We fit windscreens on car body lines and need a floor-standing six-axis industrial robot arm with a windscreen gripper.
Other stations will use the same arm with heavier tools.

1. Volume: 800 a year. Works cost at most €45,000 with gripper, without the control cabinet.
2. Payload: 180 kg at the flange, tool included, its centre of mass up to 200 mm out from the flange and 200 mm aside.
3. Reach: 2,900 mm from the upright axis to the wrist centre. A 2,700 mm sister will follow and should share its large parts.
4. Speed: 75°/s on the three main axes, 90°/s on wrist roll and bend, 160°/s at the flange.
5. Range: ±165° at the base, ±300° for wrist roll and flange, ±110° for wrist bend. Air and signals must reach the tool throughout.
6. Repeatability: ±0.2 mm.
7. Gripper: holds windscreens up to 20 kg, flat or upright. Tools are exchanged without a fitter.
8. If control fails, mechanical stops on the three main axes must catch the loaded arm from full speed.
9. Supply from the cabinet: 400 V three-phase, 7.3 kW, and air at 6 bar.
10. Floor plates exist: eight M24 bolts on a 980 mm circle, in four pairs on the diagonals, 16° between the bolts of a pair. Tools fit ISO 9409-1-125-6-M10.
11. Mass with gripper: at most 1,600 kg. Our forklift must lift it on tines 120 × 50 mm, spread to 1,200 mm over their outer edges.
12. Indoor use. The wrist must meet IP65.
13. After a repair, one fitter re-zeroes any axis with a hand-held probe.

The designer's answer:

## What 180 kg at full stretch asks

The payload weighs 1.77 kN. With everything level it hangs 2.98 m from the shoulder axis A2, 1.73 m from the elbow A3 and, aside offset included, 0.47 m from the wrist centre.

- A2: 1.77 × 2.98 = 5.3 kN m. Links and wrist add an estimated 5.5, so 10.8 kN m.
- A3: 1.77 × 1.73 = 3.06 kN m, plus an estimated 1.15, so 4.2 kN m. Bending the wrist by about 25° brings the aside offset into line, 45 mm farther out, and makes it 4.3.
- A4 and A5: 1.77 × 0.47 = 0.83 kN m, plus an estimated 0.05 for the hand's own weight, so 0.9 kN m. A6: 1.77 × 0.2 = 0.35 kN m.

The base must bear an estimated 49 kN m of tilt, still to be tested. On eight floor bolts that is 4 × 49 / (8 × 0.98) = 25 kN at most. The A1 reducer's main bearings pass on the same tilt, and their supplier must confirm them for it.

## Layout

The shoulder stands 350 mm out and 750 mm up, the link is 1,250 mm long, and the wrist centre lies 1,300 mm ahead of the elbow and 55 mm below it. Stretched, that gives 350 + 1,250 + 1,301 = 2,901 mm.

| Choice | Taken | Alternative | Why the alternative loses |
|---|---|---|---|
| Shoulder load | Hydropneumatic balancer | Larger motor and reducer | Lifting 10.8 kN m at 75°/s takes 10.8 × 1.31 / 0.8 = 17.7 kW; the supply gives 7.3 |
| Wrist motors | Behind the elbow | At the wrist root | 35 kg moved forward adds 0.45 kN m: A3 would need 4.75, and its reducer is rated 4.4 |
| Reach | Bolted 200 mm extension | One longer arm casting | The sister would need a second arm pattern and core set |
| A1 stop | Trailing ring | Fixed block | At 260 mm radius two buffers, abutment and pin take about 70°, leaving ±145° |

## Relieving the shoulder

The balancer pulls on a pin 250 mm behind A2. With the link upright its line passes almost through the axis. With the link level it pulls 28 kN on a lever of 241 mm, about 6.7 kN m. That leaves 4.1 kN m, or 6.7 kW at 75°/s. The worst pose is estimated at 4.6 kN m.

| Axis | Needed, kN m | Reducer rated | Motor through its gearing |
|---|---|---|---|
| A2 | 4.6 | 7.0 | 30 N m × 209 × 0.8 = 5.0 |
| A3 | 4.3 | 4.4 | 30 × 214 × 0.8 = 5.1 |
| A4 | 0.9 | 1.5 | 1.55 |
| A5 | 0.9 | 1.35 | 1.36 |
| A6 | 0.35 | 0.8 | 0.81 |

The wrist figures take 11 N m per motor, 0.8 for the reducer and 0.98 for each belt or gear pair. The main motors give 30 N m only at low speed: at 3,000 rpm their 6.5 kW is 20.7 N m, or 3.5 kN m on A2 and A3. Fast loaded lifts draw on their 100 N m peak, so their heating over the working cycle must be worked out. A1 carries no weight: its 13 kN m peak brings the stretched arm to speed in about 0.45 s.

Cycloidal reducers with angular-contact bearings also serve as the joints' bearings. A1 and A2 share one reducer, A1 to A3 one motor, and the wrist motors differ only in their shafts. That serves the cost aim.

## Three drives down one forearm

Two concentric tubes and a bar run through the arm. The outer tube drives A4. The middle tube and the bar reach A5 and A6 through mitre gears and belts in the wrist's side. The shafts end in splines, so the wrist comes off in one piece. Ball bearings at three places steady the middle tube and the bar; whirl is estimated at 4,900 rpm, against 3,000 in use.

The wrist belts are AT10, 22 mm wide, on 20-tooth pulleys. At the motor's current limit they pull 22 N m / 31.8 mm = 691 N. The teeth should bear about 950 N at full speed, which the belt supplier must confirm.

The wrist is one-sided, so the payload bends its neck both ways as A4 turns. The neck's top, bottom and throat walls are 20 mm thick, against 10 in most of the housing.

## More than ±165° with a positive stop

A 60 mm pin under the column pushes a 92 mm dog on a loose ring. At 260 mm radius they block 34° together; the ring gives back 48°. The total is 374°, or ±187°, 2° past the working range on each side.

The buffers crush at 120 kN. Those of A1 and A2 take 5 kJ, for estimated blows of 4.4 and 4.1; those of A3 take 2.7 kJ, for 1.9. They are replaced after a crash.

## Cables and hoses that follow

The A1 motor stands on the axis, so no cable can pass there. Two 56 mm conduits roll in a loop inside a sheet drum round the base. The cable set then climbs inside the hollow link, the air and bus conduit outside it.

Each wrist axis takes up the tool hose at its own place: a sprung loop behind the elbow for A4, a hanging loop at the wrist for A5, and a swivel in the tool changer for A6.

## Gripper

Four 160 mm cups are specified to hold 690 N each, 57% of what 0.6 bar gives on their full area, and 2,760 N together; a 20 kg screen weighs 196 N. On wet glass friction can fall to 0.2, and upright 552 N remain. Cups of 92 mm would hold 920 N together and keep 184 N, so an upright screen would slip.

With a screen on, the controller keeps its acceleration to 8 m/s². That asks 20 × (9.8 + 8) = 356 N, and the cups hold 1.55 times as much. A main axis can still turn at 75°/s at full stretch, which takes 1.31² × 3.5 = 6.0 m/s².

Two ejectors make the vacuum and a third valve unlocks the changer. The frame is aluminium tube with clamps, so the cups can be set to the glass.

## Materials and processes at 800 a year

A3 has 0.1 kN m to spare, the weight of 10 kg at 1 m. So every casting from the elbow forward is aluminium.

| Pieces | Material | Process | What it asks of the shape |
|---|---|---|---|
| Base, column, link | Ductile iron | Sand casting, milling | Draft, cores, 3 mm stock on machined faces |
| Arm, extension, wrist castings | A356 | Sand casting, milling | The same; openings to hold the cores |
| Drum halves | DC01 | Pressing | One shape for both halves |
| Sheet covers, brackets, cable track | Steel sheet | Laser, bending or rolling | Constant thickness |
| Long drive shafts | 42CrMo4 tube and bar | Sawing, hobbing, grinding | Room for the hob beside each spline |
| Short shafts, pins | 42CrMo4 | Turning; fits ground on shafts | Shoulders, lead-ins |
| Gear blocks, gear cover | 6061, S355 | Milling | Seats bored from few sides |
| Gripper tubes, fork pockets | 6063, S355 | Sawing | Stock sections |

Motors, reducers, balancer cylinder, mitre gears, belts, bearings, valves, changer and cups are bought.

## Assembly and service

The A1 reducer is screwed under the column, and then to the base from below. Motors, link and balancer follow; the balancer is pinned with the link upright. The wrist is built on a bench and joined to the arm, and the drive shafts slide in from behind. Cables go in before drum and covers close.

To change a wrist belt, the wrist comes off and the gear cover is drawn with both gear blocks on it, so the gears' mesh stays set. Each axis has a gauge cartridge whose feeler finds a notch on the next link.

## Check against the brief

| Need | Verdict |
|---|---|
| 1 Cost | Not costed: quotes and shop times must be summed against the €45,000 before release. Shared motors and reducers, sand castings and stock sections serve it |
| 2 Payload | Drive torques to be confirmed by weighing: on estimated weights A3 has 2% in hand and A2 9%. Links and wrist 9% heavier would ask 4.6 + 0.5 = 5.1 kN m of A2, just over its motor's continuous 5.0 at low speed. Wrist neck missed: an estimated 58 MPa in fatigue at its gauge hole, for 60 allowed. That is too close where a break drops 180 kg. Belts and swing body leave too little room for a thicker wall round the hole. Thicker top and bottom walls would hardly help, since the hole lies midway between them in the throat wall: 40 mm in place of 20 would take off less than an estimated 5%. The A5 gauge needs another place, outside that wall, and then the neck's stress and A3's load must be summed again, to the margin usual for sand castings |
| 3 Reach | Met, 2,901 mm. The sister keeps the arm and wrist castings, but needs its own A4 housing and shafts |
| 4 Speed | Met at 3,000 rpm, but for the loaded shoulder's and elbow's worst poses only if the supply may be exceeded briefly (need 9) and the motors' heating allows it: at least 84°/s on the main axes, 100 and 110 on roll and bend, 184 at the flange |
| 5 Range | Motion met: ±185° at the base, ±300° for wrist roll, ±350° for the flange, ±125° for wrist bend. Lasting air and signals missed: at ±350° of A4 the conduit would bend on about 90 mm, where 150 is usual. That is too tight to last, so A4 is held to the ±300° asked, where the bend isn't worked out yet. The loop must still be laid out anew for 150 mm there, which may take more room, and its life then tested |
| 6 Repeatability | To be tested |
| 7 Gripper | Holding force met by the sum, on wet glass too: 2,760 × 0.2 = 552 N, for 356 N at the 8 m/s² allowed with a screen. Fast moves, emergency stops, new cups on wet glass, the time the ejectors take to empty them, and tool exchange to be tested. The cups suit windscreens, not 180 kg |
| 8 Stops | To be tested in a crash; with the drives cut, the estimated energies are within what the buffers take. If they still pushed, A1's peak torque would add 13 × 42 / 204 = 2.7 kJ to its 4.4, past the buffer's 5. So the cabinet's stop circuit must be shown to cut them before the blow, even when control fails |
| 9 Supply | 400 V and 6 bar met; 7.3 kW to be tested on the working cycle. Lifting through the shoulder's worst pose at 75°/s takes 4.6 × 1.31 / 0.8 = 7.5 kW for a moment, 0.2 too much even before motor losses. Starts at peak torque end higher: A1's at 13 × 1.31 / 0.8 = 21 kW, and A2's, with its 17 kN m, at 17 × 1.31 / 0.8 = 28. Question to the buyer: may the supply be exceeded so briefly? If not, all three main axes must start more gently, and the shoulder must slow there to less than 7.3 × 0.8 / 4.6 = 1.27 rad/s, or 73°/s, since motor losses and the other axes draw on the supply too. That is short of need 4 |
| 10 Interfaces | Met: eight 26 mm holes for M24 on 980 mm, in pairs 16° apart on the diagonals; at the flange six M10 on 125 mm, an 80 mm H7 bore and a 10 mm pin hole |
| 11 Mass, lifting | Mass met: 1,345 kg estimated, and 9% growth gives 1,466. The tines fit, 1,024 mm apart and 1,144 over their edges. Lifting to be tested: the arm must be folded back to bring the centre of mass between the pockets |
| 12 IP65 | To be tested |
| 13 Zeroing | All six axes have a cartridge; access with the probe to be tested |

## Neck and hose loop still to change

The model that follows has neither of these two changes yet, and each holds up its release: the neck because a load could fall, the loop because the tool could lose signals and vacuum, and with the vacuum the screen. The question about power is open too: until the buyer answers it, needs 4 and 9 aren't met together.

design.py (build123d, millimetres) builds the pieces and their assembly, and ends with product, the parts list, where each made piece names the folder of its shop programs. Its other words: bodies: what moves as one, the first standing still; joins: how the copies of a body hold; joints: a tree, each at 0 in the pose drawn; stops: copies that meet at the end of a range; loops: pins that close a linkage; couples: gears, screws, belts and cables; followers: pushed along until they touch; order: each copy with the way it comes from, and how far; show: about six seconds of the product at work; stands: false if it is held, hung or bolted down; mounted: what a wall, door or bench holds; pushed: stays until it is moved on; yearly: how many are made in a year; spec: the ratings, loads, sizes and flows of such a product; drives: what moves each axis; tools: tool points with their payload; unit: two parts of one bought reducer or screw; harnesses: wires and cables with their ends, holds and runs, cut to length; tolerances: datums, sizes and fits that matter, by piece. Part 1 of 7:

FILE: design.py
"""Six-axis industrial robot, 180 kg at 2,900 mm, with hose package and windscreen gripper."""
import math
from bisect import bisect
from collections import namedtuple
from contextlib import contextmanager
from functools import cache
from itertools import accumulate

from build123d import *


# Each link has a frame of its own: x forward, y to the motor side, z up.
X, Y, Z = Vector(1, 0, 0), Vector(0, 1, 0), Vector(0, 0, 1)

# ---- Axes
A2_OUT, A2_UP = 350, 750
LINK_LENGTH = 1250
A4_DROP = 55
ARM_FRONT, EXTENSION_LENGTH, WRIST_LENGTH = 558, 200, 542
ARM_LENGTH = ARM_FRONT + EXTENSION_LENGTH + WRIST_LENGTH
FLANGE_OUT = 230
A1_POSE, A6_POSE, A5_SWING = 48, 12, 125
RANGES = {"A1": [-185 - A1_POSE, 185 - A1_POSE], "A2": [-56, 90], "A3": [-209, 65],
          "A4": [-300, 300], "A5": [-90 - A5_SWING, A5_SWING - 90], "A6": [-350 - A6_POSE, 350 - A6_POSE]}

# ---- General
STOCK = 3  # on the machined faces of castings
LEAD = 0.8  # lead-in chamfer
SPIGOT_PLAY = 0.04
COATS = 0.15  # of two painted faces that meet
PITCH = {3: 0.5, 5: 0.8, 6: 1, 8: 1.25, 10: 1.5, 12: 1.75, 16: 2, 18: 1.5, 20: 2.5}
CLEARANCE = {3: 3.4, 5: 5.5, 6: 6.6, 8: 9, 10: 11, 12: 13.5, 16: 17.5}
CAP_HEAD = {3: (5.5, 2.5), 5: (8.5, 4), 6: (10, 5), 8: (13, 6), 10: (16, 8), 12: (18, 10), 16: (24, 14)}  # head, key
KEY_W, KEY_L, KEY_SUNK, KEY_ROOM = 5, 16, 3, 2.3  # DIN 6885, in hubs that are shrunk on
LOW_KEY_H, LOW_KEY_SUNK = 3, 1.9  # DIN 6885-3, in the tubes
SPLINE_MODULE, SPLINE_ANGLE, SPLINE_PLAY = 0.5, 20, 0.04  # hubs that slide are ordered with a gear coupling's teeth, ISO 53, in place of DIN 5480
HOB_RUNOUT, NECK_R, SPLINE_RELIEF = 8.5, 3, 2  # room for the hob on a shaft, and for the shaper at a socket's floor
MOTOR_KEY_PROUD = 3  # DIN 6885
CORD, MOTOR_CORD, GROOVE_DEPTH, GROOVE_WIDTH = 2, 1.5, 0.76, 1.35  # O-rings; their grooves in cords, for 23% squeeze and 76% fill

# ---- End stops of A1 to A3: a lug crushes a buffer end-on against a cast abutment; all are sized for the buffer's 120 kN
Buffer = namedtuple("Buffer", "length width")
MAIN_BUFFER, ELBOW_BUFFER = Buffer(96, 36), Buffer(64, 40)  # they take 5 and 2.7 kJ; stretched out, loaded and at full speed A1 brings 4.4 kJ, A2 4.1 and A3 1.9
BUFFER_H, BUFFER_FOOT, BUFFER_GRIP = 50, 22, 14
ABUTMENT, OVERRUN = 19, 2  # degrees: length of an abutment, and free travel past the range

# ---- Zeroing: the probe pushes a cartridge's feeler into a notch on the next link; its seat and the face round the notch are machined
SHORT_FEELER, LONG_FEELER, FEELER_LIFT, NOTCH_D = 18, 107, 1, 5
GAUGE_STEM = 6  # the sleeve in which a feeler slides
GAUGE_ARM_L, GAUGE_ARM_W, GAUGE_ARM_T, GAUGE_ARM_SCREWS = 71, 26, 8, [(0, -7), (0, 7)]
GAUGE_PLATE_L, GAUGE_PLATE_W, GAUGE_PLATE_T, GAUGE_PLATE_SCREWS = 64, 20, 6, [(0, -22), (0, 22)]

# ---- Cycloidal reducers: z = 0 is the case's mounting face, the carrier's face lies at z = length
Reducer = namedtuple("Reducer", "flange_d flange_t body_d body_end carrier_d length spigot case_circle case_angles case_m out_circle out_angles out_m out_depth input_d")
MAIN = Reducer(410, 35, 345, 121, 290, 140, 12, 378, 24, 12, 245, range(0, 360, 20), 16, 30, 50)
ELBOW = Reducer(340, 30, 285, 104, 240, 115, 12, 314, 20, 12, 190, range(15, 360, 30), 16, 30, 50)
ROLL = Reducer(232, 20, 186, 76, 150, 85, 6, 216, 24, 8, 122, range(15, 360, 30), 10, 20, 50)
BEND_SCREWS = [side + 18 * (k - 3.5) for side in (90, 270) for k in range(8)]  # two groups, clear of the oil way between A5 and A6
BEND = Reducer(212, 16, 178, 31, 150, 36, 10, 195, BEND_SCREWS, 8, 126, [side + 17 * (k - 2.5) for side in (90, 270) for k in range(6)], 10, 20, 40)
TURN = Reducer(176, 28, 150, 54, 124, 63, 8, 163, 16, 6, 102, range(0, 360, 30), 8, 20, 30)
RATIOS = {"A1": -209, "A2": 209, "A3": -214, "A4": -180, "A5": -164, "A6": 98}
PILOT = 5  # depth of the recess that centres a carrier
HUB_FLANGE = 35  # iron under the carrier screws

# ---- Servomotors: z = 0 is the flange's face, the shaft points to -z
Motor = namedtuple("Motor", "flange flange_t body length spigot_d spigot circle screw_m shaft_d shaft_l key_w rotor_d sockets plug_way")
MAIN_MOTOR = Motor(190, 18, 176, 232, 180, 4, 215, 12, 32, 40, 10, 112, ((0, 95), (0, 145)), Y)  # flange IEC 60072 FF215
WRIST_MOTOR = Motor(140, 14, 132, 205, 130, 3.5, 165, 10, 24, 67, 8, 76, ((-22, 125), (22, 170)), Vector(0.5, 0, -0.866))  # flange IEC 60072 FF165
MOTOR_CAP = 17
SOCKET_RISE, SOCKET_REACH = 24, 30

# ---- Base and drum
FOOT_R, FOOT_SEAT, FLOOR_BOLT_CIRCLE = 520, 35, 980
FOOT_ANGLES, FLOOR_BOLT_SPREAD = (45, 135, 225, 315), 8
DRUM_R, DRUM_TOP_R, DRUM_Z, DRUM_HEIGHT, DRUM_SKIRT, DRUM_T = 457, 402, 98, 315, 24, 2
DRUM_SEAM, STRAP_DOWN, STRAP_L, STRAP_W, STRAP_T, STRAP_SCREWS = 1, 22, 36, 24, 10, 10
SPIN_RADIUS, DRUM_KNEE = 5, 10
TRACK_R, TRACK_HALF, TRACK_H, TRACK_T, TRACK_LUGS, TRACK_SCREW_Z = 400, 140, 290, 2, range(-130, 131, 65), 10
A1_FACE = 417
PEDESTAL_TOP = A1_FACE - MAIN.length + PILOT
BOX_FRONT, BOX_BACK, BOX_HALF, BOX_HEIGHT, BOX_FOOT, BOX_T = -416, -625, 150, 190, 32, 3
BOX_GAP, FOAM = 1.5, 10  # to the drum; width of the sealing strips
HOUSING_L, HOUSING_W, HOUSING_H, HOUSING_LEAN = 88, 44, 32, 18  # of the heavy-duty sockets
POINTER_BACK, POINTER_H, POINTER_W, POINTER_SCREWS = 72, 172, 26, [(-18, 0), (-38, 0)]
DRAG_RING_T, DRAG_TAB_R, DRAG_TAB_W, DRAG_TRAVEL = 12, 274, 80, 24
DOG_R, DOG_W, DOG_SPREAD = 280, 92, 28
DRAG_RING_R, KEEPER_R, KEEPER_ANGLES, KEEPER_H = 179, 190, (-85, 0, 85), 15
A1_STOP_R, STOP_PIN_R, STOP_PIN_D, STOP_PIN_L, STOP_PIN_SUNK, STOP_PIN_GRIP = 204, 260, 60, 117, 75, 36
A1_GAUGE, A1_GAUGE_Z, DRAIN_HOSE, DRAIN_Z = (215, 253), 446, 12, 73  # radius and angle

# ---- Column
PLATE_R, PLATE_BOTTOM, PLATE_TOP = 445, 420, 440
BARREL_R, MOUTH_R = 250, 172
A2_FACE, MOTOR_WALL, COLUMN_WALL = -30, 45, 16
MOTOR_THREAD = 20  # blind: over 3 of iron stay between the drill's point and the oil
TOWER_FRONT, TOWER_BACK, TOWER_RIGHT, TOWER_LEFT, TOWER_KNEE, TOWER_TOP, TOWER_LEAN, TOWER_WALL = -255, -420, -130, 190, 545, 825, 7, 20
POCKET_FACE, POCKET_X, POCKET_Z, POCKET_L, POCKET_W, POCKET_H, POCKET_T = 325, 60, 656, 400, 160, 100, 6
FAR_POCKET_FACE, FAR_POCKET_X = -515, -372  # on the balancer's cradle; the tines enter from behind
POCKET_PLATE_T, POCKET_BOLTS, POCKET_BOLT_DROP = 12, (-150, -65, 65), 86
A2_STOP_R, A2_LUG_ANGLE, A2_LUG_SPREAD = 224, 127, 24
A2_NOTCH_R, A2_GAUGE_ANGLE, A2_GAUGE_Y = 234, 120, -8
GUARD_FROM, GUARD_TO, GUARD_EDGE, GUARD_W, GUARD_T = 18, 110, -12, 77, 2
ZERO_PLATE_HALF, ZERO_PLATE_W = 17, 68  # degrees, mm
COVER_T = 2
RATING_PLATE_W, RATING_PLATE_H, RATING_PLATE_T = 100, 60, 1
BOARD_Y, BOARD_Z, BOARD_W, BOARD_H, BOARD_T, BOARD_EDGE, BOARD_STANDOFF = 30, 740, 200, 100, 1.6, 6, 50
BOARD_SOCKET_XS, BOARD_SOCKET_Y, ENTRY_Z, ENTRY_THREAD, ENTRY_BORE = (75, 50, 25, 0, -25, -50, -75), 41.5, 548, 40, 21
ENCLOSURE_Z, ENCLOSURE_W, ENCLOSURE_H, ENCLOSURE_D, ENCLOSURE_WALL, ENCLOSURE_FLOOR, ENCLOSURE_LID = 657, 240, 280, 100, 4, 5, 14
ENCLOSURE_BOSS, ENCLOSURE_POST, GASKET_T = 10, 9, 2
RESOLVER_NETS = ("EXC_P", "EXC_N", "SIN{}", "VMID", "COS{}", "VMID", "TEMP{}", "GND")
DATA_NETS = ("+24V_IN", "GND", "TX_P", "TX_N", "RX_P", "RX_N")

# ---- Balancer
BALANCER_Y, TRUNNION_X, TRUNNION_Z, BALANCER_LEVER = -320, -480, 770, 250
BALANCER_R, BALANCER_BAND, CONE_END, CONE_R, CAN_END, SHELL_T = 140, 30, 480, 88, 260, 1.5
PIN_D, BUSH_D = 40, 44
TRUNNION_HALF, TRUNNION_BLOCK_W, TRUNNION_HEIGHT, TRUNNION_SCREWS = 150, 40, 40, 48
FORK_GAP, FORK_LUG, ROD_EYE_W = 58, 28, 48  # the eye floats on its pin, clear of the cast cheeks
END_PLATE_T, END_PLATE_SPOTS = 6, [(x, y) for x in (-50, 50) for y in (-105, 105)]

# ---- Link arm. Rows: height, outer y, inner y, half width, fullness of the outer and of the inner side
LINK_ROWS = [(-135, -300, -200, 95, 3, 4), (-85, -365, -192, 150, 3, 5), (-30, -455, -188, 178, 3, 6), (30, -495, -184, 187, 3.2, 6),
             (130, -517, -180, 188, 3.2, 6), (230, -527, -208, 178, 3.2, 7), (300, -530, -243, 168, 3.2, 8), (400, -531, -256, 160, 3.2, 9),
             (700, -522, -260, 145, 3.2, 9), (1000, -460, -262, 134, 3.5, 9), (1150, -402, -262, 138, 4, 7), (1250, -380, -264, 150, 4, 7)]
LINK_WALL = 11
HUB_R, HUB_FACE, HEAD_R, HEAD_OUTER = 235, -92, 160, -388
LINK_CLAMPS = ((230, -565), (1040, -500))  # height and y of the hose clamps' pads
LINK_HOLE_Z = 820
INNER_CLAMP_YS, INNER_CLAMP_WALL = (-501, -283), 20  # pads for the cable set, behind those of the hose
A3_FACE = -120
A3_STOP_R, A3_LUG_ANGLE, A3_LUG_SPREAD, A3_LUG_END = 205, -65, 15, -138
LUG_PAD_Z, LUG_RIB_Z, LUG_RIB_T, LUG_RIB_HOLE = 985, 1052, 20, (-41, 41, -372, INNER_CLAMP_YS[1])  # behind the lug the wall is twice as thick, and a rib goes all round
A3_GAUGE_X, A3_GAUGE_Z, A3_NOTCH_Y = 70, -281, -140

# ---- Arm. Rows: x, bottom z, top z, half width, fullness below and above
ARM_BACK, ARM_WALL, A3_MOTOR_FACE = -215, 11, 108
ARM_ROWS = [(ARM_BACK - STOCK, -310, 200, 100, 7, 7), (-100, -300, 188, 101, 6, 6), (0, -284, 160, 102, 5, 4.5), (140, -244, 112, 104, 3.5, 3.5),
            (290, -200, 76, 107, 2.6, 2.6), (430, -173, 60, 112, 2.1, 2.1), (540, -176, 66, 121, 2, 2)]
TUBE_R, RING_R, RING_T, RING_CIRCLE, TUBE_SPIGOT, INNER_CIRCLE = 112, 129, 16, 240, 196, 160
HAND_HOLE_X, HAND_HOLE_D = 410, 92
SIDE_PAD_Y, SIDE_PAD_SPOTS = 106, [(-50, 187), (32, 187), (105, 215)]  # forward, down
A3_OIL_SPOTS = [(0, -192), (0, 192)]  # drain and filler
LOAD_PAD_Z, LOAD_PAD_SPOTS = 105, [(x, y) for x in (210, 350) for y in (-35, 35)]
MOTOR_PLATE_T, MOTOR_PLATE_W, MOTOR_PLATE_H = 20, 196, 500
BRIDGE_X, RETAINER_T, RETAINER_CIRCLE = -160, 3, 82  # seat of the outer shaft's bearing

# ---- Wrist drive
BELT_PITCH, BELT_TOOTH_W, BELT_TOOTH_H, BELT_BACK = 10, 5, 2.5, 2  # AT10
Belting = namedtuple("Belting", "teeth d face width")  # teeth, outside diameter and width of two like pulleys, and their belt's width
REAR_BELTING, WRIST_BELTING = Belting(24, 74.6, 19, 16), Belting(20, 61.8, 25, 22)  # each bears its motor's peak and its brake at full speed
REAR_BELT, A5_BELT, A6_BELT = 580, 690, 520
TAKE_UP, CAM_D, CAM_T, CAM_THROW, CAM_HEX, CAM_H = 1, 24, 6, 2, 13, 15  # cams slide motors and gear blocks so far each way to tension their belts
MOTOR_PITCH, A5_CROSS, A6_CROSS = ((length - b.teeth * BELT_PITCH) / 2 for length, b in ((REAR_BELT, REAR_BELTING), (A5_BELT, WRIST_BELTING), (A6_BELT, WRIST_BELTING)))
A4_BELT_X, A5_BELT_X, A5_BELT_Y, A6_BELT_Y = -178, -203, 93, 120
OUTER_SHAFT, MIDDLE_SHAFT, INNER_SHAFT, SHORT_SHAFT = (40, 32), (25, 18), (11, 0), (15, 0)  # ends, bore
MITRE_MODULE, MITRE_TEETH, MITRE_FACE, MITRE_FRONT, MITRE_SHOULDER, MITRE_BACK, MITRE_KEY, MITRE_HEAD = 2.5, 20, 10, 21, 30, 45, 33, 51.4
SHIM_D, SHIM_T, CIRCLIP_GROOVE = 40, 0.5, (58, 2.15)  # a shim between each gear and its bearing sets the mesh; the groove is DIN 472's
GEAR_BEARING, SMALL_BEARING, CROSS_BEARING, MIDDLE_BEARING, OUTER_BEARING = (35, 55, 15), (15, 32, 9), (15, 42, 13), (25, 47, 12), (40, 68, 15)
SEAT_GRIP = 0.03  # bearing seats are so much under size, the middle of P7, so that aluminium still grips when warm
INPUT_SEAL, BEND_SEAL, CENTRE_SEAL, BLOCK_SEAL = (50, 72, 8), (40, 52, 7), (17, 28, 7), (12, 18, 3)
BLOCK_R, BLOCK_BACK, BLOCK_NECK, GEAR_FACE, PULLEY_HUB, CROSS_COLLAR = 30.5, 52.5, 49, -56, 2, 20
OUTER_STEADY, INNER_STEADY, STEADY_PLACES = (25, 32, 4), (12, 18, 4), (150, 470, 740)  # ball bearings between the long shafts, which so whirl first at 4,900 rpm, 1.6 times their speed
SHAFT_SPRING_L, PINION_FLOOR = 14, 2

# ---- Wrist. Rows: x, right y, left y, half height, fullness right and left
WRIST_ROOT, ROOT_T, WRIST_WALL = -340, 14, 10
NECK_WALL, NECK_FILLET = 20, 8  # where the payload bends the one-sided neck both ways
WRIST_ROWS = [(-330, -98, 98, 98, 2, 2), (-295, -99, 99, 99, 2, 2), (-281, -99, 122, 100, 2, 2.1), (-245, -98, 134, 101, 2.1, 2.6),
              (-195, -96, 145, 102, 2.3, 3.2), (-120, -90, 151, 103, 2.5, 5), (-60, -90, 152, 104, 2.5, 7), (-8, -90, 152, 104, 2.5, 8)]
WRIST_HEAD_R, THROAT_Y, HEAD_SEAM_Y, WRIST_SIDE, WRIST_FLOOR = 106, 70, 126, 156, 92
A5_COVER_D, A5_COVER_SEAT, A5_COVER_CIRCLE, A5_COVER_BORE, A5_COVER_RIM = 190, 146, 172, 152, 4
COVER_BEARING_Y = 135
BELT_GAP, BELT_WAY_HALF, PULLEY_WELL_R = 3, 38, 40  # from a belt to the raw casting; in way and well a slack belt passes over its pulley's flange
WRIST_HAND_HOLE = Pos(-239, 26, 101)  # a hand leads the belts onto their drive pulleys, and plucks them
GEAR_COVER_T, GUIDE_DEPTH, GUIDE_LEAD, CAST_GAP = 14, 4, 0.5, 5  # the last: between the swing body and the housing's raw faces
A5_GAUGE_X, A6_GAUGE_X = -111, 132
GAUGE_SEAL, GAUGE_SEAL_SUNK = (GAUGE_STEM, 10, 3), 55  # under the gauge's plate, where its stem leaves the belt room
A5_BUFFER_X, A5_BUFFER_D, A5_BUFFER_H = 135, 25, 10
A5_FACE, A6_FACE, A6_BARREL_R, SWING_FLAT = 42, 144, 88, 121
FLANGE_D, FLANGE_T, FLANGE_CIRCLE, FLANGE_BORE, FLANGE_PILOT = 160, 31, 125, 80, 8  # ISO 9409-1-125-6-M10

# ---- Hose package
CABLE_CONDUIT, SUPPLY_CONDUIT, TOOL_CONDUIT = 56, 56, 76  # outside diameters
CLAMP_FOOT = 14  # from a clamp's base to its conduit
CLAMP_RISE = CLAMP_FOOT + CABLE_CONDUIT / 2
BASE_EARTH, PANEL_EARTH, LINK_EARTH = (-545, -5), (-20, 120), (-30, 0)
BASE_FLOOR, FLOOR_CLAMP_R, FLOOR_CLAMP_ANGLES = 40, 340, (140, 222)
VALVE_PLATE_Z, VALVE_PLATE_X, VALVE_PLATE_T = 170, 135, 5
GUIDE_RAIL_AT, GUIDE_RAIL_HEADING, GUIDE_RAIL_SLOPE = (200, 184), -7, 17  # on the valve plate; it falls toward the wrist
GUIDE_RAIL_W, GUIDE_RAIL_T, GUIDE_RAIL_FOOT, GUIDE_RAIL_SCREWS = 64, 6, 76, [(0, -18), (0, 18)]
GUIDE_L, GUIDE_REACHES, GUIDE_TILT, GLAND_SPLAY, GLAND_DIP = 106, (-190, 160), 9, 11, 26
CABLE_CLAMPS_ON_ARM = (((440, -80), 100), ((190, 75), 170))
SUPPLY_CLAMP_ON_ARM = (440, -125)
GLAND_Y, GLAND_Z, VALVES_Y, VALVES_Z, SWITCH_Y, SWITCH_ZS = 215, -225, 300, 25, 272, (94, 137)
VALVES_W, VALVES_H, VALVES_D, VALVE_ROWS = 170, 84, 55, (-28, 0, 28)
EJECTOR_W, EJECTOR_H, EJECTOR_D, SWITCH_D, DISPLAY = 116, 42, 108, 17, (-42, -8, -14, 14)
BUS_MODULE_AT, BUS_MODULE_W, BUS_MODULE_H, BUS_MODULE_D = (340, -75), 180, 90, 30
REGULATOR_AT, REGULATOR_W = (178, -50), 50
GLAND_BRACKET_T, GLAND_BRACKET_W, VALVE_PLATE_FOOT = 6, 114, -110
YOKE_T, YOKE_Z, YOKE_GAP, YOKE_RIM, YOKE_LEG_W = 8, 5, 2, 13, 90
YOKE_PAD_X, YOKE_PAD_Y, YOKE_PAD_SPOTS = 100, -100, [(u, v) for u in (-20, 20) for v in (-32, 32)]  # on the swing body, round its drain plug
HOSE_ARM_D, HOSE_ARM_Y, HOSE_ARM_Z, HOSE_ARM_FROM, HOSE_ARM_L, HOSE_ARM_CLAMP = 30, -258, -166, -104, 230, 88  # from the middle of the wrist
ARM_BRACKET_T, ARM_BRACKET_HALF, ARM_BRACKET_BACK, ARM_BRACKET_EYE = 8, 54, -226, 24
FOOT_CLAMP_H, FOOT_CLAMP_W, FOOT_CLAMP_SOLE, FOOT_CLAMP_SPOTS = 40, 36, 14, [(0, -24), (0, 24)]
HOSE_END, HOSE_END_LEAN, HOLDER_BRACKET_T = (-22, 42, 92), 8, 6  # from the hose arm's axis: the swing body turns beside the holder
HOLDER_MOUTH, HOLDER_NECK_D, HOSE_BAND_W = 52, 90, 12
BUNDLE_D, CLIP_T, CLIP_W, CLIP_EAR, CLIP_EAR_T = 21, 3, 15, 21, 2  # the hoses beyond the conduit, and their clips
DOME_CLIP_R, DOME_CLIP_ANGLES, LEG_CLIP_AT = 27, (5, 95), (74, 15)
HOLDER_FOOT, HOLDER_THREAD, HOLDER_SPOTS = 30, 17, [(u, v) for u in (-15, 15) for v in (-15, 15)]
HOSE_LOOP = [(-76, 252, -308), (-252, 280, -324), (-417, 302, -259), (-520, 310, -115), (-515, 300, 61), (-412, 277, 204), (-252, 249, 280), (-130, 230, 299)]  # behind the arm, from the gland to the first guide
RETURN_D, RETURN_WIRE, RETURN_TURNS, RETURN_SEAT = 92, 4, 56, 23  # the spring on that loop: 0.06 N/mm, 60 N as it stands
STOP_RING = Plane((655, 59, 208), z_dir=(1, -0.5, 0.09))
WEAR_RINGS = [Plane(at, z_dir=along) for at, along in (((817, -31, 222), (1, -0.58, 0.04)), ((912, -86, 223), (1, -0.57, -0.06)), ((1048, -158, 200), (1, -0.48, -0.33)))]

# ---- Gripper: z = 0 is the flange's face
ADAPTER_D, ADAPTER_T, CHANGER_END = 176, 32, 135
SWIVEL_D, SWIVEL_BORE, SWIVEL_TOP, SWIVEL_FOOT, CHANGER_JOINT, TORQUE_POST = 180, 132, -12, -48, -74, (104, 218)  # the last: radius and angle of the post that keeps the swivel's housing still
BOOM_L, BOOM_W, BOOM_H, BOOM_T = 1730, 100, 120, 4
BOOM_Z = -CHANGER_END - BOOM_H / 2
BOOM_BOLTS, BOOM_SLEEVE_D = [(x, y) for x in (-22, 22) for y in (-90, 90)], 18
SADDLE_YS, SADDLE_W, SADDLE_H, SADDLE_FRONT, SADDLE_SCREWS, CAP_W, CAP_SCREWS = (-760, -345, 345, 760), 52, 164, 92, 70, 36, 30
SADDLE_WAYS = [(69, z) for z in (17, -17)]  # air passes through each saddle along the boom
RAIL_X, RAIL_D, RAIL_FROM, RAIL_L, TUBE_WALL = 110, 40, 295, 625, 3
OUTRIGGER_D, OUTRIGGER_Y, OUTRIGGER_START = 30, 608, 26
FRONT_OUTRIGGER, REAR_OUTRIGGER = (11, 545), (40, 95)  # degrees by which its swivel arm dips, length
SWIVEL_ARM_D, SWIVEL_ARM_SOCKET, SWIVEL_ARM_BEND, BALL_D, BALL_AT = 20, 36, 22, 28, (80, 0, 42)
BALL_CLAMP_W, BALL_CLAMP_H, BALL_CLAMP_EAR, BALL_CLAMP_ZS = 22, 78, 12, (-29, 29)
CUP_D, CUP_H, CUP_REACH, CUP_ARM_TOP, CUP_ARM_FOOT, STEM_L = 160, 60, 40, 8, -14, 19
FITTING_L = 20
CUP_HOSE, ELBOW_RISE, ELBOW_REACH = 8, 15, 18


# ======== Sketches and features ========
UP = (Align.CENTER, Align.CENTER, Align.MIN)
CUT = Mode.SUBTRACT
HERE = Location()


def facing(way, x=0, y=0, z=0):
    """A frame at a point whose z looks along way."""
    return Location(Plane((x, y, z), x_dir=Y if abs(way.X) > 1e-6 else X, z_dir=way))


SIDE = Location(Plane.XZ)  # sketches in x and z
ALONG_X, ALONG_Y = facing(X), facing(Y)


def polar(r, angle):
    return r * math.cos(math.radians(angle)), r * math.sin(math.radians(angle))


def circle(d, angles):
    """Spots on a pitch circle: at these angles, or so many, astride the x axis."""
    return [polar(d / 2, a) for a in ([(k + 0.5) * 360 / angles for k in range(angles)] if isinstance(angles, int) else angles)]


def outline(corners):
    """A sketch through corners (u, v) or (u, v, radius)."""
    with BuildSketch() as sketch:
        with BuildLine():
            Polyline([c[:2] for c in corners], close=True)
        make_face()
        for u, v, radius in (c for c in corners if len(c) == 3):
            fillet(sketch.vertices().sort_by_distance((u, v, 0))[0], radius)
    return sketch.face()


def oblong(u0, u1, v0, v1, radius=0):
    return [(u, v, radius) if radius else (u, v) for u, v in ((u0, v0), (u1, v0), (u1, v1), (u0, v1))]


def sector(inner, outer, start, end):
    """A sketch of part of a ring, between two angles."""
    with BuildSketch() as sketch:
        with BuildLine():
            arcs = [CenterArc((0, 0), r, min(start, end), abs(end - start)) for r in (outer, inner)]
            for t in (0, 1):
                Line(arcs[0] @ t, arcs[1] @ t)
        make_face()
    return sketch.face()


def revolved(corners, at=HERE, mode=Mode.ADD):
    """Revolves a half section (r, z) about the frame's z."""
    revolve(at * SIDE * outline(corners), at.z_axis, mode=mode)


def extruded(corners, start, end, at=HERE, mode=Mode.ADD):
    """Extrudes an outline or a sketch along the frame's z."""
    sketch = outline(corners) if isinstance(corners, list) else corners
    extrude(at * Pos(0, 0, start) * sketch, end - start, dir=at.z_axis.direction, mode=mode)


def rods(d, start, end, at=HERE, spots=((0, 0),), mode=Mode.ADD):
    """Cylinders along the frame's z."""
    with Locations([at * Pos(u, v, min(start, end)) for u, v in spots]):
        Cylinder(d / 2, abs(end - start), align=UP, mode=mode)


def sleeve(bore, d, start, end, edge=0):
    """The half section of a ring, with broken outer edges."""
    outer = [(d / 2 - edge, start), (d / 2, start + edge), (d / 2, end - edge), (d / 2 - edge, end)] if edge else [(d / 2, start), (d / 2, end)]
    return [(bore / 2, start), *outer, (bore / 2, end)]


def hexagon(flats):
    return [polar(flats / math.sqrt(3), a) for a in range(0, 360, 60)]


def keyseats(d, places, sunk):
    """Closed keyways on the +x side of a shaft along z."""
    with BuildSketch() as seats:
        with Locations([(0, z) for z in places]):
            SlotOverall(KEY_L, KEY_W, rotation=90)
    extruded(seats.sketch, d / 2 - sunk, d, ALONG_X, CUT)


def keyed_bore(d, start, end, wide=KEY_W, room=KEY_ROOM):
    rods(d, start, end, mode=CUT)
    extruded(oblong(0, d / 2 + room, -wide / 2, wide / 2), start, end, mode=CUT)


def spline_teeth(d):
    return round(d / SPLINE_MODULE) - 2


def spline(d, root, tip, play=0):
    """The outline of involute teeth between two radii."""
    teeth, pressure = spline_teeth(d), math.radians(SPLINE_ANGLE)

    def half_tooth(r):
        roll = math.acos(min(1, SPLINE_MODULE * teeth / 2 * math.cos(pressure) / r))
        return math.degrees(math.pi / 2 / teeth + math.tan(pressure) - pressure - math.tan(roll) + roll + play / 2 / r)

    chords = 4 if teeth < 30 else 2
    radii = [root + (tip - root) * k / chords for k in range(chords + 1)]
    return [polar(r, 360 * k / teeth + side * half_tooth(r)) for k in range(teeth) for side in (-1, 1) for r in radii[::-side]]


def spline_root(d):
    return d - 4.5 * SPLINE_MODULE


def spline_neck(d, end, last):
    """Radius, start and end of the floor of the neck in which the hob runs out."""
    return spline_root(d) / 2 - 0.1, *sorted((last, last + math.copysign(HOB_RUNOUT, last - end)))


def spline_gaps(d):
    with BuildSketch() as gaps:
        Circle(d)
        add(outline(spline(d, spline_root(d) / 2, d / 2)), mode=CUT)
    return gaps.face()


def splined_bore(d, mouth, floor):
    extruded(spline(d, d / 2 - 1.6 * SPLINE_MODULE, d / 2 + 0.25 * SPLINE_MODULE, SPLINE_PLAY), min(mouth, floor), max(mouth, floor), mode=CUT)
    rods(d + 0.8, floor, floor + math.copysign(SPLINE_RELIEF, mouth - floor), mode=CUT)
    revolved([(0, mouth), (d / 2 + 0.4, mouth), (0, mouth + math.copysign(d / 2 + 0.4, floor - mouth))], mode=CUT)


def ring_groove(d, z, cord=CORD):
    """The half section of an O-ring's groove in a spigot."""
    return sleeve(d - SPIGOT_PLAY - 2 * GROOVE_DEPTH * cord, d + 1, z - GROOVE_WIDTH * cord / 2, z + GROOVE_WIDTH * cord / 2)


def fitted_key(d, z):
    """The key that a bought shaft comes with."""
    extruded(oblong(d / 2 - 1, d / 2 + KEY_W - KEY_SUNK, -KEY_W / 2, KEY_W / 2), z - KEY_L / 2, z + KEY_L / 2)


# Machined features. Each lies on a frame whose z points out of the metal.
Land = namedtuple("Land", "name at d inner high", defaults=(0, STOCK + 1))  # a faced ring; if high, it leaves a spigot
Flat = namedtuple("Flat", "name at u0 u1 v0 v1 high", defaults=(STOCK + 1,))  # a faced oblong; if high, its walls are milled too
Bore = namedtuple("Bore", "name at d depth inner", defaults=(0,))  # inner: the opening that its floor already has
Holes = namedtuple("Holes", "name at spots d depth kind", defaults=("drill",))  # drill (through), notch (a drill's point), tap, ream, or sink (flat-bottomed)
FLAT_CORNER = 10


def machine(features):
    """Cuts the features from the part that is being built."""
    for f in features:
        if isinstance(f, Land):
            revolved(sleeve(f.inner, f.d, 0, f.high), f.at, CUT)
        elif isinstance(f, Flat):
            extruded(oblong(f.u0, f.u1, f.v0, f.v1, FLAT_CORNER), 0, f.high, f.at, CUT)
        elif isinstance(f, Bore):
            revolved([(0, -f.depth), (f.d / 2, -f.depth), (f.d / 2, -LEAD), (f.d / 2 + LEAD, 0), (f.d / 2 - 1, 0.5), (f.d / 2 - 1, STOCK + 1), (0, STOCK + 1)], f.at, CUT)
        else:
            rods(f.d, -f.depth, STOCK + 1 if f.kind == "sink" else 0.5, f.at, f.spots, CUT)
            if f.kind == "tap":
                rods(f.d - PITCH[f.d], -f.depth - 3 * PITCH[f.d], 0, f.at, f.spots, CUT)
            for spot in f.spots if f.kind == "notch" else ():
                revolved([(0, -f.depth - 0.3 * f.d), (f.d / 2, -f.depth), (0, -f.depth)], f.at * Pos(spot), CUT)


def named(*features):
    return {f.name: f for f in features}


def case_seat(name, at, r, land_d, opening, depth):
    """Face, spigot bore and screw circle for a reducer's case."""
    return (Land(f"{name} face", at, land_d, r.body_d - 10), Bore(f"{name} spigot bore", at, r.body_d, r.spigot + 1, opening),
            Holes(f"{name} screws", at, circle(r.case_circle, r.case_angles), r.case_m, depth, "tap"))


def motor_seat(name, at, m, opening, depth, take_up=0):
    return Bore(f"{name} spigot bore", at, m.spigot_d + 2 * take_up, m.spigot + 0.5, opening), Holes(f"{name} screws", at, circle(m.circle, 4), m.screw_m, depth, "tap")


def pinion_seat(at):
    """The seat of a splined mitre gear's bearing, whose shoulder lets the gear's head pass."""
    return Bore("pinion bearing seat", at, GEAR_BEARING[1] - SEAT_GRIP, BLOCK_BACK - MITRE_SHOULDER)


def circlip_groove(at):
    d, width = CIRCLIP_GROOVE
    rods(d, MITRE_BACK - BLOCK_BACK, MITRE_BACK - BLOCK_BACK + width, at, mode=CUT)


def port(name, at, spot_d, m, depth):
    """A spot-faced thread for a plug or a gauge cartridge."""
    return Holes(f"{name} spot face", at, [(0, 0)], spot_d, 0, "sink"), Holes(name, at, [(0, 0)], m, depth, "tap")


def notch(name, at):
    return Holes(name, at, [(0, 0)], NOTCH_D, 0.3, "notch")


Stop = namedtuple("Stop", "face r buffer angles")  # the middles of its two buffers; their abutments lie below the first angle and above the second


def buffer_seats(stop):
    """Frames under the buffers, whose y points at the abutment."""
    return [stop.face * Rot(0, 0, angle) * Pos(stop.r, 0) * Rot(0, 0, turn) for angle, turn in zip(stop.angles, (180, 0))]


def buffer_screw(buffer):
    return [(0, (buffer.length - BUFFER_FOOT) / 2)]


def abutments(stop, length=ABUTMENT):
    back, wide = (size / 2 for size in stop.buffer)
    middle = math.ceil(math.hypot(stop.r, back)) - 2
    for angle, side in zip(stop.angles, (-1, 1)):
        pad, wall = (angle + side * math.degrees(v / stop.r) for v in (back - BUFFER_FOOT, back - 8))
        for start, end, half, high in ((pad, wall + 2 * side, wide - 2, STOCK), (wall, wall + side * length, wide + 1, BUFFER_H + STOCK)):
            extrude(stop.face * Pos(0, 0, -2) * sector(middle - half, middle + half, start, end), high + 2, dir=stop.face.z_axis.direction, taper=1.5)


def stop_cuts(stop):
    back, wide = (size / 2 for size in stop.buffer)
    for k, at in enumerate(buffer_seats(stop), 1):
        yield Flat(f"buffer seat {k}", at, -wide - 13, wide + 13, back - BUFFER_FOOT - 6, back, BUFFER_H + STOCK + 1)
        yield Holes(f"buffer screw {k}", at, buffer_screw(stop.buffer), 8, 19, "tap")


def stop_lug(buffer, inner, outer, spread):
    """The outline of a lug whose flanks lie flat on buffers that stand so many degrees to either side."""
    return [tuple(Vector(r, -side * buffer.length / 2).rotate(Axis.Z, side * spread))[:2] for side in (-1, 1) for r in (inner, outer)[::-side]]


# ======== Sculpted bodies ========
def section(x, y0, y1, half, n0, n1):
    """A rounded section across x, y0 to y1 wide and 2 half high, drafted from z = 0. n0, n1."""
    middle, wide, edges, count = (y0 + y1) / 2, (y1 - y0) / 2, [], 16
    lean = half * math.tan(math.radians(2))
    for high in (half, -half):
        fine = []
        for k in range(401):
            cos, sin = polar(1, k * 180 / 400)
            power = 2 / (n1 if cos > 0 else n0)
            rise = abs(sin) ** power if 0 < k < 400 else 0
            fine.append(Vector(x, middle + (wide - lean * rise) * math.copysign(abs(cos) ** power, cos), high * rise))
        run = [0, *accumulate((b - a).length for a, b in zip(fine, fine[1:]))]
        spots = [(bisect(run, s := run[-1] * k / count) - 1, s) for k in range(1, count)]
        points = [fine[0], *(fine[i] + (fine[i + 1] - fine[i]) * ((s - run[i]) / (run[i + 1] - run[i])) for i, s in spots), fine[-1]]
        ways = [Vector(0, -lean, way * high).normalized() * (run[-1] / count) for way in (1, -1)]
        edges.append(Edge.make_spline(points, ways, parameters=list(range(count + 1)), scale=False))
    return Wire(edges)


def even(rows, count):
    """Rows at even steps, on curves through the given ones that never overshoot them."""
    steps = [math.hypot(b[0] - a[0], max(abs(v - u) for u, v in zip(a[1:4], b[1:4]))) for a, b in zip(rows, rows[1:])]
    rates = [[(v - u) / h for u, v in zip(a, b)] for a, b, h in zip(rows, rows[1:], steps)]
    slopes = [rates[0], *([2 * p * q / (p + q) if p * q > 0 else 0 for p, q in zip(a, b)] for a, b in zip(rates, rates[1:])), rates[-1]]
    for i in range(count):
        s, k = i * sum(steps) / (count - 1), 0
        while k < len(steps) - 1 and s > steps[k]:
            s, k = s - steps[k], k + 1
        t, h = s / steps[k], steps[k]
        yield [(1 + 2 * t) * (1 - t) ** 2 * a + t * (1 - t) ** 2 * h * p + t * t * (3 - 2 * t) * b + t * t * (t - 1) * h * q
               for a, b, p, q in zip(rows[k], rows[k + 1], slopes[k], slopes[k + 1])]


def sculpted(rows, wall=0, at=HERE, count=22):
    """A smooth solid through the rows; with a wall, the room inside it."""
    rows = [(x, y0 + wall, y1 - wall, half - wall, n0, n1) for x, y0, y1, half, n0, n1 in rows]
    return Solid.make_loft([at * section(*row) for row in even(rows, count)])


# ======== Base ========
FLOOR_BOLTS = circle(FLOOR_BOLT_CIRCLE, [a + s * FLOOR_BOLT_SPREAD for a in FOOT_ANGLES for s in (-1, 1)])
BOX_SPOTS = [(x, s * (BOX_HALF + 22)) for x in (BOX_BACK + 25, BOX_FRONT - 80) for s in (-1, 1)]
DRUM_SCREWS = [Rot(0, 0, a) * facing(X, DRUM_R, 0, DRUM_Z + 11) for a in range(30, 360, 60)]
PEDESTAL = facing(Z, z=PEDESTAL_TOP)
UNDER_PEDESTAL = facing(-Z, z=PEDESTAL_TOP - PILOT - HUB_FLANGE)
A1_STOP = Stop(PEDESTAL, A1_STOP_R, MAIN_BUFFER, [180 + side * (DRAG_TRAVEL + DOG_SPREAD) for side in (-1, 1)])
A1_NOTCH = facing(Z, *polar(*A1_GAUGE), A1_GAUGE_Z - LONG_FEELER - FEELER_LIFT)
KEEPER_SPOTS = circle(2 * KEEPER_R, KEEPER_ANGLES)
BASE_CUTS = named(
    Land("sole", facing(-Z), 2 * FOOT_R + 10, 870),
    Flat("tongue", facing(-Z), BOX_BACK - 20, -460, -195, 195),
    Land("screw face", UNDER_PEDESTAL, 278, 180),
    Land("pedestal top", PEDESTAL, 2 * DRAG_RING_R + 4, MAIN.carrier_d - 10),
    Bore("carrier pilot", PEDESTAL, MAIN.carrier_d, PILOT, 190),
    Holes("carrier screws", PEDESTAL, circle(MAIN.out_circle, MAIN.out_angles), 17.5, PILOT + HUB_FLANGE + 1),
    *stop_cuts(A1_STOP), Holes("notch face", A1_NOTCH, [(0, 0)], 22, 0, "sink"),
    Holes("keeper seats", PEDESTAL, KEEPER_SPOTS, 36, 0, "sink"), Holes("keeper screws", PEDESTAL, KEEPER_SPOTS, 8, 18, "tap"),
    Land("drum seat", facing(Z, z=DRUM_Z), 2 * DRUM_R + 40, 2 * DRUM_R - 0.4, DRUM_SKIRT),
    Holes("floor bolt seats", facing(Z, z=FOOT_SEAT - 2), FLOOR_BOLTS, 46, 0, "sink"),
    Holes("floor bolts", facing(Z, z=FOOT_SEAT - 2), FLOOR_BOLTS, 26, FOOT_SEAT - 1.95, "sink"),
    Holes("locating pins", facing(Z, z=FOOT_SEAT), circle(FLOOR_BOLT_CIRCLE, FOOT_ANGLES), 25, FOOT_SEAT + 1, "ream"),
    Holes("box screws", facing(Z, z=FOOT_SEAT), BOX_SPOTS, 6, 13, "tap"),
    *port("earth stud", facing(Z, *BASE_EARTH, FOOT_SEAT - 2), 22, 8, 15))
TRACK_SCREWS = [Rot(0, 0, a) * facing(-X, TRACK_R + TRACK_T, 0, BASE_FLOOR + TRACK_SCREW_Z) for a in TRACK_LUGS]
BASE_JIG = [*(Holes("drum screw", at, [(0, 0)], 6, 24, "tap") for at in DRUM_SCREWS), *(Holes("track screw", at, [(0, 0)], 6, 14, "tap") for at in TRACK_SCREWS),
            Holes("clamp screws", facing(Z, z=BASE_FLOOR), circle(2 * FLOOR_CLAMP_R, FLOOR_CLAMP_ANGLES), 8, 26, "tap"),
            Holes("way for the drain hose", facing(-X, -262, 0, DRAIN_Z), [(0, 0)], DRAIN_HOSE + 8, 45), notch("A1 notch", A1_NOTCH)]

@cache
def base_skin():
    rim = DRUM_R + STOCK
    with BuildPart() as skin:
        revolved([(0, -STOCK), (FOOT_R, -STOCK), (FOOT_R - 3, 58, 10), (rim + 4, DRUM_Z + STOCK), (rim - 8, DRUM_Z + STOCK), (rim - 12, 30), (0, 30)])
        for angle, half in [*((a, 115) for a in FOOT_ANGLES), (180, BOX_HALF + BOX_FOOT + 8)]:  # pockets for the floor bolts and the box
            extruded([(-half, FOOT_SEAT, 8), (half, FOOT_SEAT, 8), (half + 60, 110), (-half - 60, 110)], 300, 600, Rot(0, 0, angle) * ALONG_X, CUT)
        revolved([(0, 20), (rim + 2, 20), (rim - 0.5, DRUM_Z + 22), (rim - 20, DRUM_Z + 22), (rim - 26, BASE_FLOOR, 12), (268, BASE_FLOOR, 40),
                  (168, PEDESTAL_TOP + STOCK), (0, PEDESTAL_TOP + STOCK)])  # rim, floor, and a pedestal that flares to bear 49 kN m of tilt
        extruded([(-105, 42, 10), (105, 42, 10), (112, 130), (-112, 130)], -500, -380, ALONG_X, CUT)  # cable notch
        loft([Pos(0, 0, z) * outline(oblong(BOX_BACK - 10 - grow, -440, -186 - grow, 186 + grow, 15)) for z, grow in ((-STOCK, 1.5), (FOOT_SEAT, 0))])  # tongue under the box
        for angle, side in zip(A1_STOP.angles, (-1, 1)):  # piers under the abutments
            extrude(Pos(0, 0, 30) * sector(100, A1_STOP_R + 30, angle + 3 * side, angle + side * (ABUTMENT + 15)), PEDESTAL_TOP - 31, dir=Z, taper=1.5)
        abutments(A1_STOP)
        revolved([(0, -5), (9, -5), (8, STOCK), (0, STOCK)], A1_NOTCH)
        for angle in KEEPER_ANGLES:  # ribs
            loft([Rot(0, 0, angle) * Pos(0, 0, z) * outline(oblong(150, out, -half, half, 8)) for z, out, half in ((30, 212, 14), (PEDESTAL_TOP + STOCK, KEEPER_R + 13, 10))])
        for angle in TRACK_LUGS:  # lugs for the cable track
            loft([Rot(0, 0, angle) * Pos(0, 0, z) * outline(oblong(TRACK_R + TRACK_T + less, 442, less - 12, 12 - less, 4)) for z, less in ((BASE_FLOOR - 0.5, 0), (BASE_FLOOR + 24, 0.45))])
    return skin.part


@cache
def base_room():
    ceiling = UNDER_PEDESTAL.position.Z - STOCK
    with BuildPart() as room:
        revolved([(0, -10), (442, -10), (436, 18, 10), (258, 18, 40), (170, ceiling, 10), (95, ceiling), (95, PEDESTAL_TOP + 10), (0, PEDESTAL_TOP + 10)])
        for angle, side in zip(A1_STOP.angles, (-1, 1)):
            extruded(oblong(100, A1_STOP_R + 2, -32, 32, 14), 0, ceiling - 2, Rot(0, 0, angle + side * (ABUTMENT / 2 + 9)))
    return room.part


def casting(skin, room, *features):
    """A casting less its cored room and its machined features."""
    with BuildPart() as part:
        add(skin)
        add(room, mode=CUT)
        machine(features)
    return part.part


def make_base():
    return casting(base_skin(), base_room(), *BASE_CUTS.values(), *BASE_JIG)


# ======== Column ========
SHOULDER = facing(Y, A2_OUT, 0, A2_UP)
A1_CASE, A1_MOTOR = facing(-Z, z=A1_FACE), facing(Z, z=A1_FACE + MOTOR_WALL)
A2_CASE, A2_MOTOR = facing(-Y, A2_OUT, A2_FACE, A2_UP), facing(Y, A2_OUT, A2_FACE + MOTOR_WALL, A2_UP)
A1_RECESS = A1_CASE * Pos(0, 0, -MAIN.spigot - 1)
TRUNNION_PAD = facing(Z, TRUNNION_X, BALANCER_Y, TRUNNION_Z - TRUNNION_HEIGHT)
TRUNNION_YS = [s * (TRUNNION_HALF + TRUNNION_BLOCK_W / 2) for s in (-1, 1)]
TOWER_FOOT = facing(-X, TOWER_BACK, 0, TOWER_KNEE)  # its v runs down
TOWER_SLOPE = TOWER_FOOT * Rot(TOWER_LEAN, 0, 0)
TOWER_SCREW_YS = (TOWER_RIGHT + TOWER_WALL / 2, TOWER_LEFT - TOWER_WALL / 2)
STOP_PIN_SEAT = facing(-Z, STOP_PIN_R, 0, A1_FACE)
A2_STOP = Stop(A2_CASE, A2_STOP_R, MAIN_BUFFER, [A2_LUG_ANGLE - end + side * (A2_LUG_SPREAD + OVERRUN) for end, side in zip(RANGES["A2"][::-1], (-1, 1))])
POCKET_PADS = (facing(Y, POCKET_X, POCKET_FACE, POCKET_Z - POCKET_BOLT_DROP), facing(-Y, FAR_POCKET_X, FAR_POCKET_FACE, POCKET_Z - POCKET_BOLT_DROP))
WALL_BOSSES = [facing(Y, x, 282, 782) for x in (-55, 70)]  # over the fork pocket
RATING_PAD = Pos(5, 256, 852) * Rot(0, 0, -5.5) * Rot(13, 0, 0) * ALONG_Y
TOWER_SIDE, NICHE = facing(Y, y=TOWER_LEFT), facing(-X, TOWER_FRONT - TOWER_WALL, BOARD_Y, ENCLOSURE_Z)  # their v runs down
SUPPLY_CLAMP_ANGLES, SUPPLY_CLAMP_R = (100, -8.5), 425
CABLE_CLAMPS_ON_COLUMN = (((-290, -190), -70), ((-20, -385), -5))  # place, heading
UNDER_CLAMP_ANGLES = (130, 232)
CLAMPS_UNDER_COLUMN = ((polar(315, UNDER_CLAMP_ANGLES[0]), 220), (polar(325, UNDER_CLAMP_ANGLES[1]), 136))


def on_barrel(angle, y, r=BARREL_R):
    """A frame on the barrel's skin, so far round from its front."""
    return Pos(A2_OUT, y, A2_UP) * Rot(0, -angle, 0) * facing(X, r)


A1_GAUGE_SEAT, A2_PAD_R = facing(Z, *polar(*A1_GAUGE), A1_GAUGE_Z), A2_NOTCH_R + FEELER_LIFT + SHORT_FEELER - GAUGE_ARM_T
A2_GAUGE_PAD = on_barrel(A2_GAUGE_ANGLE, A2_GAUGE_Y, A2_PAD_R) * Rot(0, 0, 180)
BOARD_HOLES = [*oblong(BOARD_EDGE - BOARD_W / 2, BOARD_W / 2 - BOARD_EDGE, BOARD_EDGE - BOARD_H / 2, BOARD_H / 2 - BOARD_EDGE), (-12, 12)]
GUARD_SCREWS = [(a, GUARD_EDGE - 8) for a in (GUARD_FROM + 12, 60, GUARD_TO - 5)]
ZERO_PLATE_SCREWS = [(-13, A2_FACE + 14), (13, A2_FACE + 14), (0, A2_FACE + 55)]
COLUMN_CUTS = named(
    *case_seat("A1 reducer", A1_CASE, MAIN, 430, 170, 29),
    Flat("A1 motor face", A1_MOTOR, -95, 95, -95, 95), Bore("A1 motor spigot bore", A1_RECESS, MAIN_MOTOR.spigot_d, MOTOR_WALL - MAIN.spigot + STOCK, 170),
    Bore("A1 motor lead-in", A1_MOTOR, MAIN_MOTOR.spigot_d, MAIN_MOTOR.spigot),
    *(Flat(f"trunnion pad {k + 1}", TRUNNION_PAD, -76, 76, y - 27, y + 27) for k, y in enumerate(TRUNNION_YS)),
    Holes("trunnion screws", TRUNNION_PAD, [(s * TRUNNION_SCREWS, y) for y in TRUNNION_YS for s in (-1, 1)], 16, 30, "tap"),
    *case_seat("A2 reducer", A2_CASE, MAIN, 413, 110, 24),
    *stop_cuts(A2_STOP),
    Land("A2 motor face", A2_MOTOR, 270, 170), *motor_seat("A2 motor", A2_MOTOR, MAIN_MOTOR, 110, MOTOR_THREAD),
    *port("A2 oil filler", A2_MOTOR * Pos(30, -114, 0), 27, 18, 36), *port("A2 oil drain", A2_MOTOR * Pos(30, 114, 0), 27, 18, 36),
    *port("A1 oil filler", A1_MOTOR * Pos(-145, -40, -3), 27, 18, 33),
    Flat("near pocket pad", POCKET_PADS[0], -185, 100, -142, 36), Holes("near pocket screws", POCKET_PADS[0], [(u, 0) for u in POCKET_BOLTS], 16, 34, "tap"),
    Flat("far pocket pad", POCKET_PADS[1], -185, -30, -36, 155), Holes("far pocket screws", POCKET_PADS[1], [(u, v) for v in (0, POCKET_BOLT_DROP) for u in POCKET_BOLTS[:2]], 16, 32, "tap"),
    Land("stop pin face", STOP_PIN_SEAT, STOP_PIN_D + 28, 40), Bore("stop pin seat", STOP_PIN_SEAT, STOP_PIN_D, STOP_PIN_SUNK),
    Holes("stop pin screw", STOP_PIN_SEAT * Pos(0, 0, -STOP_PIN_SUNK), [(0, 0)], 16, 28, "tap"),
    Holes("A1 gauge", A1_GAUGE_SEAT * facing(-Z, z=PLATE_BOTTOM - A1_GAUGE_Z), [(0, 0)], 8, 32, "tap"), Holes("gauge seat of A1", A1_GAUGE_SEAT, [(0, 0)], 26, 0, "sink"),
    Flat("A2 gauge pad", facing(-Y, A2_OUT, A2_GAUGE_Y + 12, A2_UP) * Rot(0, 0, A2_GAUGE_ANGLE), A2_PAD_R, A2_PAD_R + 48, -25, 25, 38),  # its inner wall
    Holes("clamps below", facing(-Z, z=PLATE_BOTTOM), [(x, -y) for (x, y), _ in CLAMPS_UNDER_COLUMN], 8, 25, "tap"),
    Holes("clamps above", facing(-Z, z=PLATE_BOTTOM), [(x, -y) for (x, y), _ in CABLE_CLAMPS_ON_COLUMN], 8, 25, "tap"),
    Holes("clamps at the rim", facing(-Z, z=PLATE_BOTTOM), circle(2 * SUPPLY_CLAMP_R, [-a for a in SUPPLY_CLAMP_ANGLES]), CLEARANCE[8], 21))
COLUMN_JIG = named(
    Holes("cover foot", TOWER_FOOT, [(y, 25) for y in TOWER_SCREW_YS], 6, 13, "tap"),
    Holes("cover head", TOWER_SLOPE, [(y, -225) for y in TOWER_SCREW_YS], 6, 13, "tap"),
    Holes("A1 motor screws", A1_MOTOR, circle(MAIN_MOTOR.circle, 4), MAIN_MOTOR.screw_m, MOTOR_THREAD, "tap"),
    Holes("enclosure screws", NICHE, oblong(-75, 75, -115, 115), 6, 13, "tap"),
    Holes("outlet screws", TOWER_SIDE, [(-400, -518), (-345, -518)], 6, 13, "tap"), Holes("accessory threads", TOWER_SIDE, [(-330, -680), (-330, -625)], 8, 12, "tap"),
    Holes("A2 gauge", A2_GAUGE_PAD, GAUGE_ARM_SCREWS, 5, 10, "tap"),
    *(Holes(f"barrel screw {k + 1}", on_barrel(*spot), [(0, 0)], 6, 12, "tap") for k, spot in enumerate(GUARD_SCREWS + ZERO_PLATE_SCREWS)))


def column_plan(z, inset=0):
    """The column's wall in plan at a height: straight on the link side, bowed and leaning in on the motor side."""
    lean = ((z - PLATE_BOTTOM) / 585) ** 2
    bow = [(305 - inset, 116 + 50 * math.sin(math.pi * lean ** 0.6) - inset), (190 - inset / 2, 240 - 75 * lean - inset), (10, 305 - 95 * lean - inset),
           (-160, 278 - 80 * lean - inset), (TOWER_FRONT - COLUMN_WALL + inset, 182 - 14 * lean - inset / 4)]
    with BuildSketch() as plan:
        with BuildLine():
            Spline(bow)
            step = 112 - 0.75 * inset
            Polyline(bow[-1], (bow[-1][0], -126 + inset), (step, -119 + inset), (step, A2_FACE + 3 + 2.5 * inset), (bow[0][0], A2_FACE + 3 + 2.5 * inset), bow[0])
        make_face()
        fillet(plan.vertices().sort_by_distance((step, -119 + inset, 0))[0], 24 - inset)
    return Pos(0, 0, z) * plan.face()


def buttress(inset=0):
    """The bulge of the wall that carries the fork pocket."""
    face = POCKET_FACE - 4 - inset
    with BuildPart() as bulge:
        extruded([(inset - 200, 100), (208 - inset, 100), (165 - inset, face), (inset - 125, face)], PLATE_TOP + 2 if inset else PLATE_BOTTOM + 5, 900)
        extruded([(330, POCKET_Z + 50 - 1.3 * inset), (150, POCKET_Z + 200 - 1.3 * inset), (90, POCKET_Z + 200 - 1.3 * inset), (90, 1000), (330, 1000)], -300, 300, ALONG_X, CUT)
        fillet([e for e in bulge.edges() if e.center().Y > 160 and e.center().Z > PLATE_TOP + 10], 30 - inset)
    return bulge.part


BARREL_SECTION = [(0, A2_FACE - STOCK), (206, A2_FACE - STOCK), (206, A2_FACE + 1), (BARREL_R, A2_FACE + 1), (BARREL_R, 92, 120), (BARREL_R - 9, 121), (MOUTH_R + 14, 178, 10), (0, 178)]
STOP_PIN_BOSS = [(0, -8), (STOP_PIN_D / 2 + 22, -8), (STOP_PIN_D / 2 + 19, -STOP_PIN_SUNK - 14, 12), (0, -STOP_PIN_SUNK - 14)]
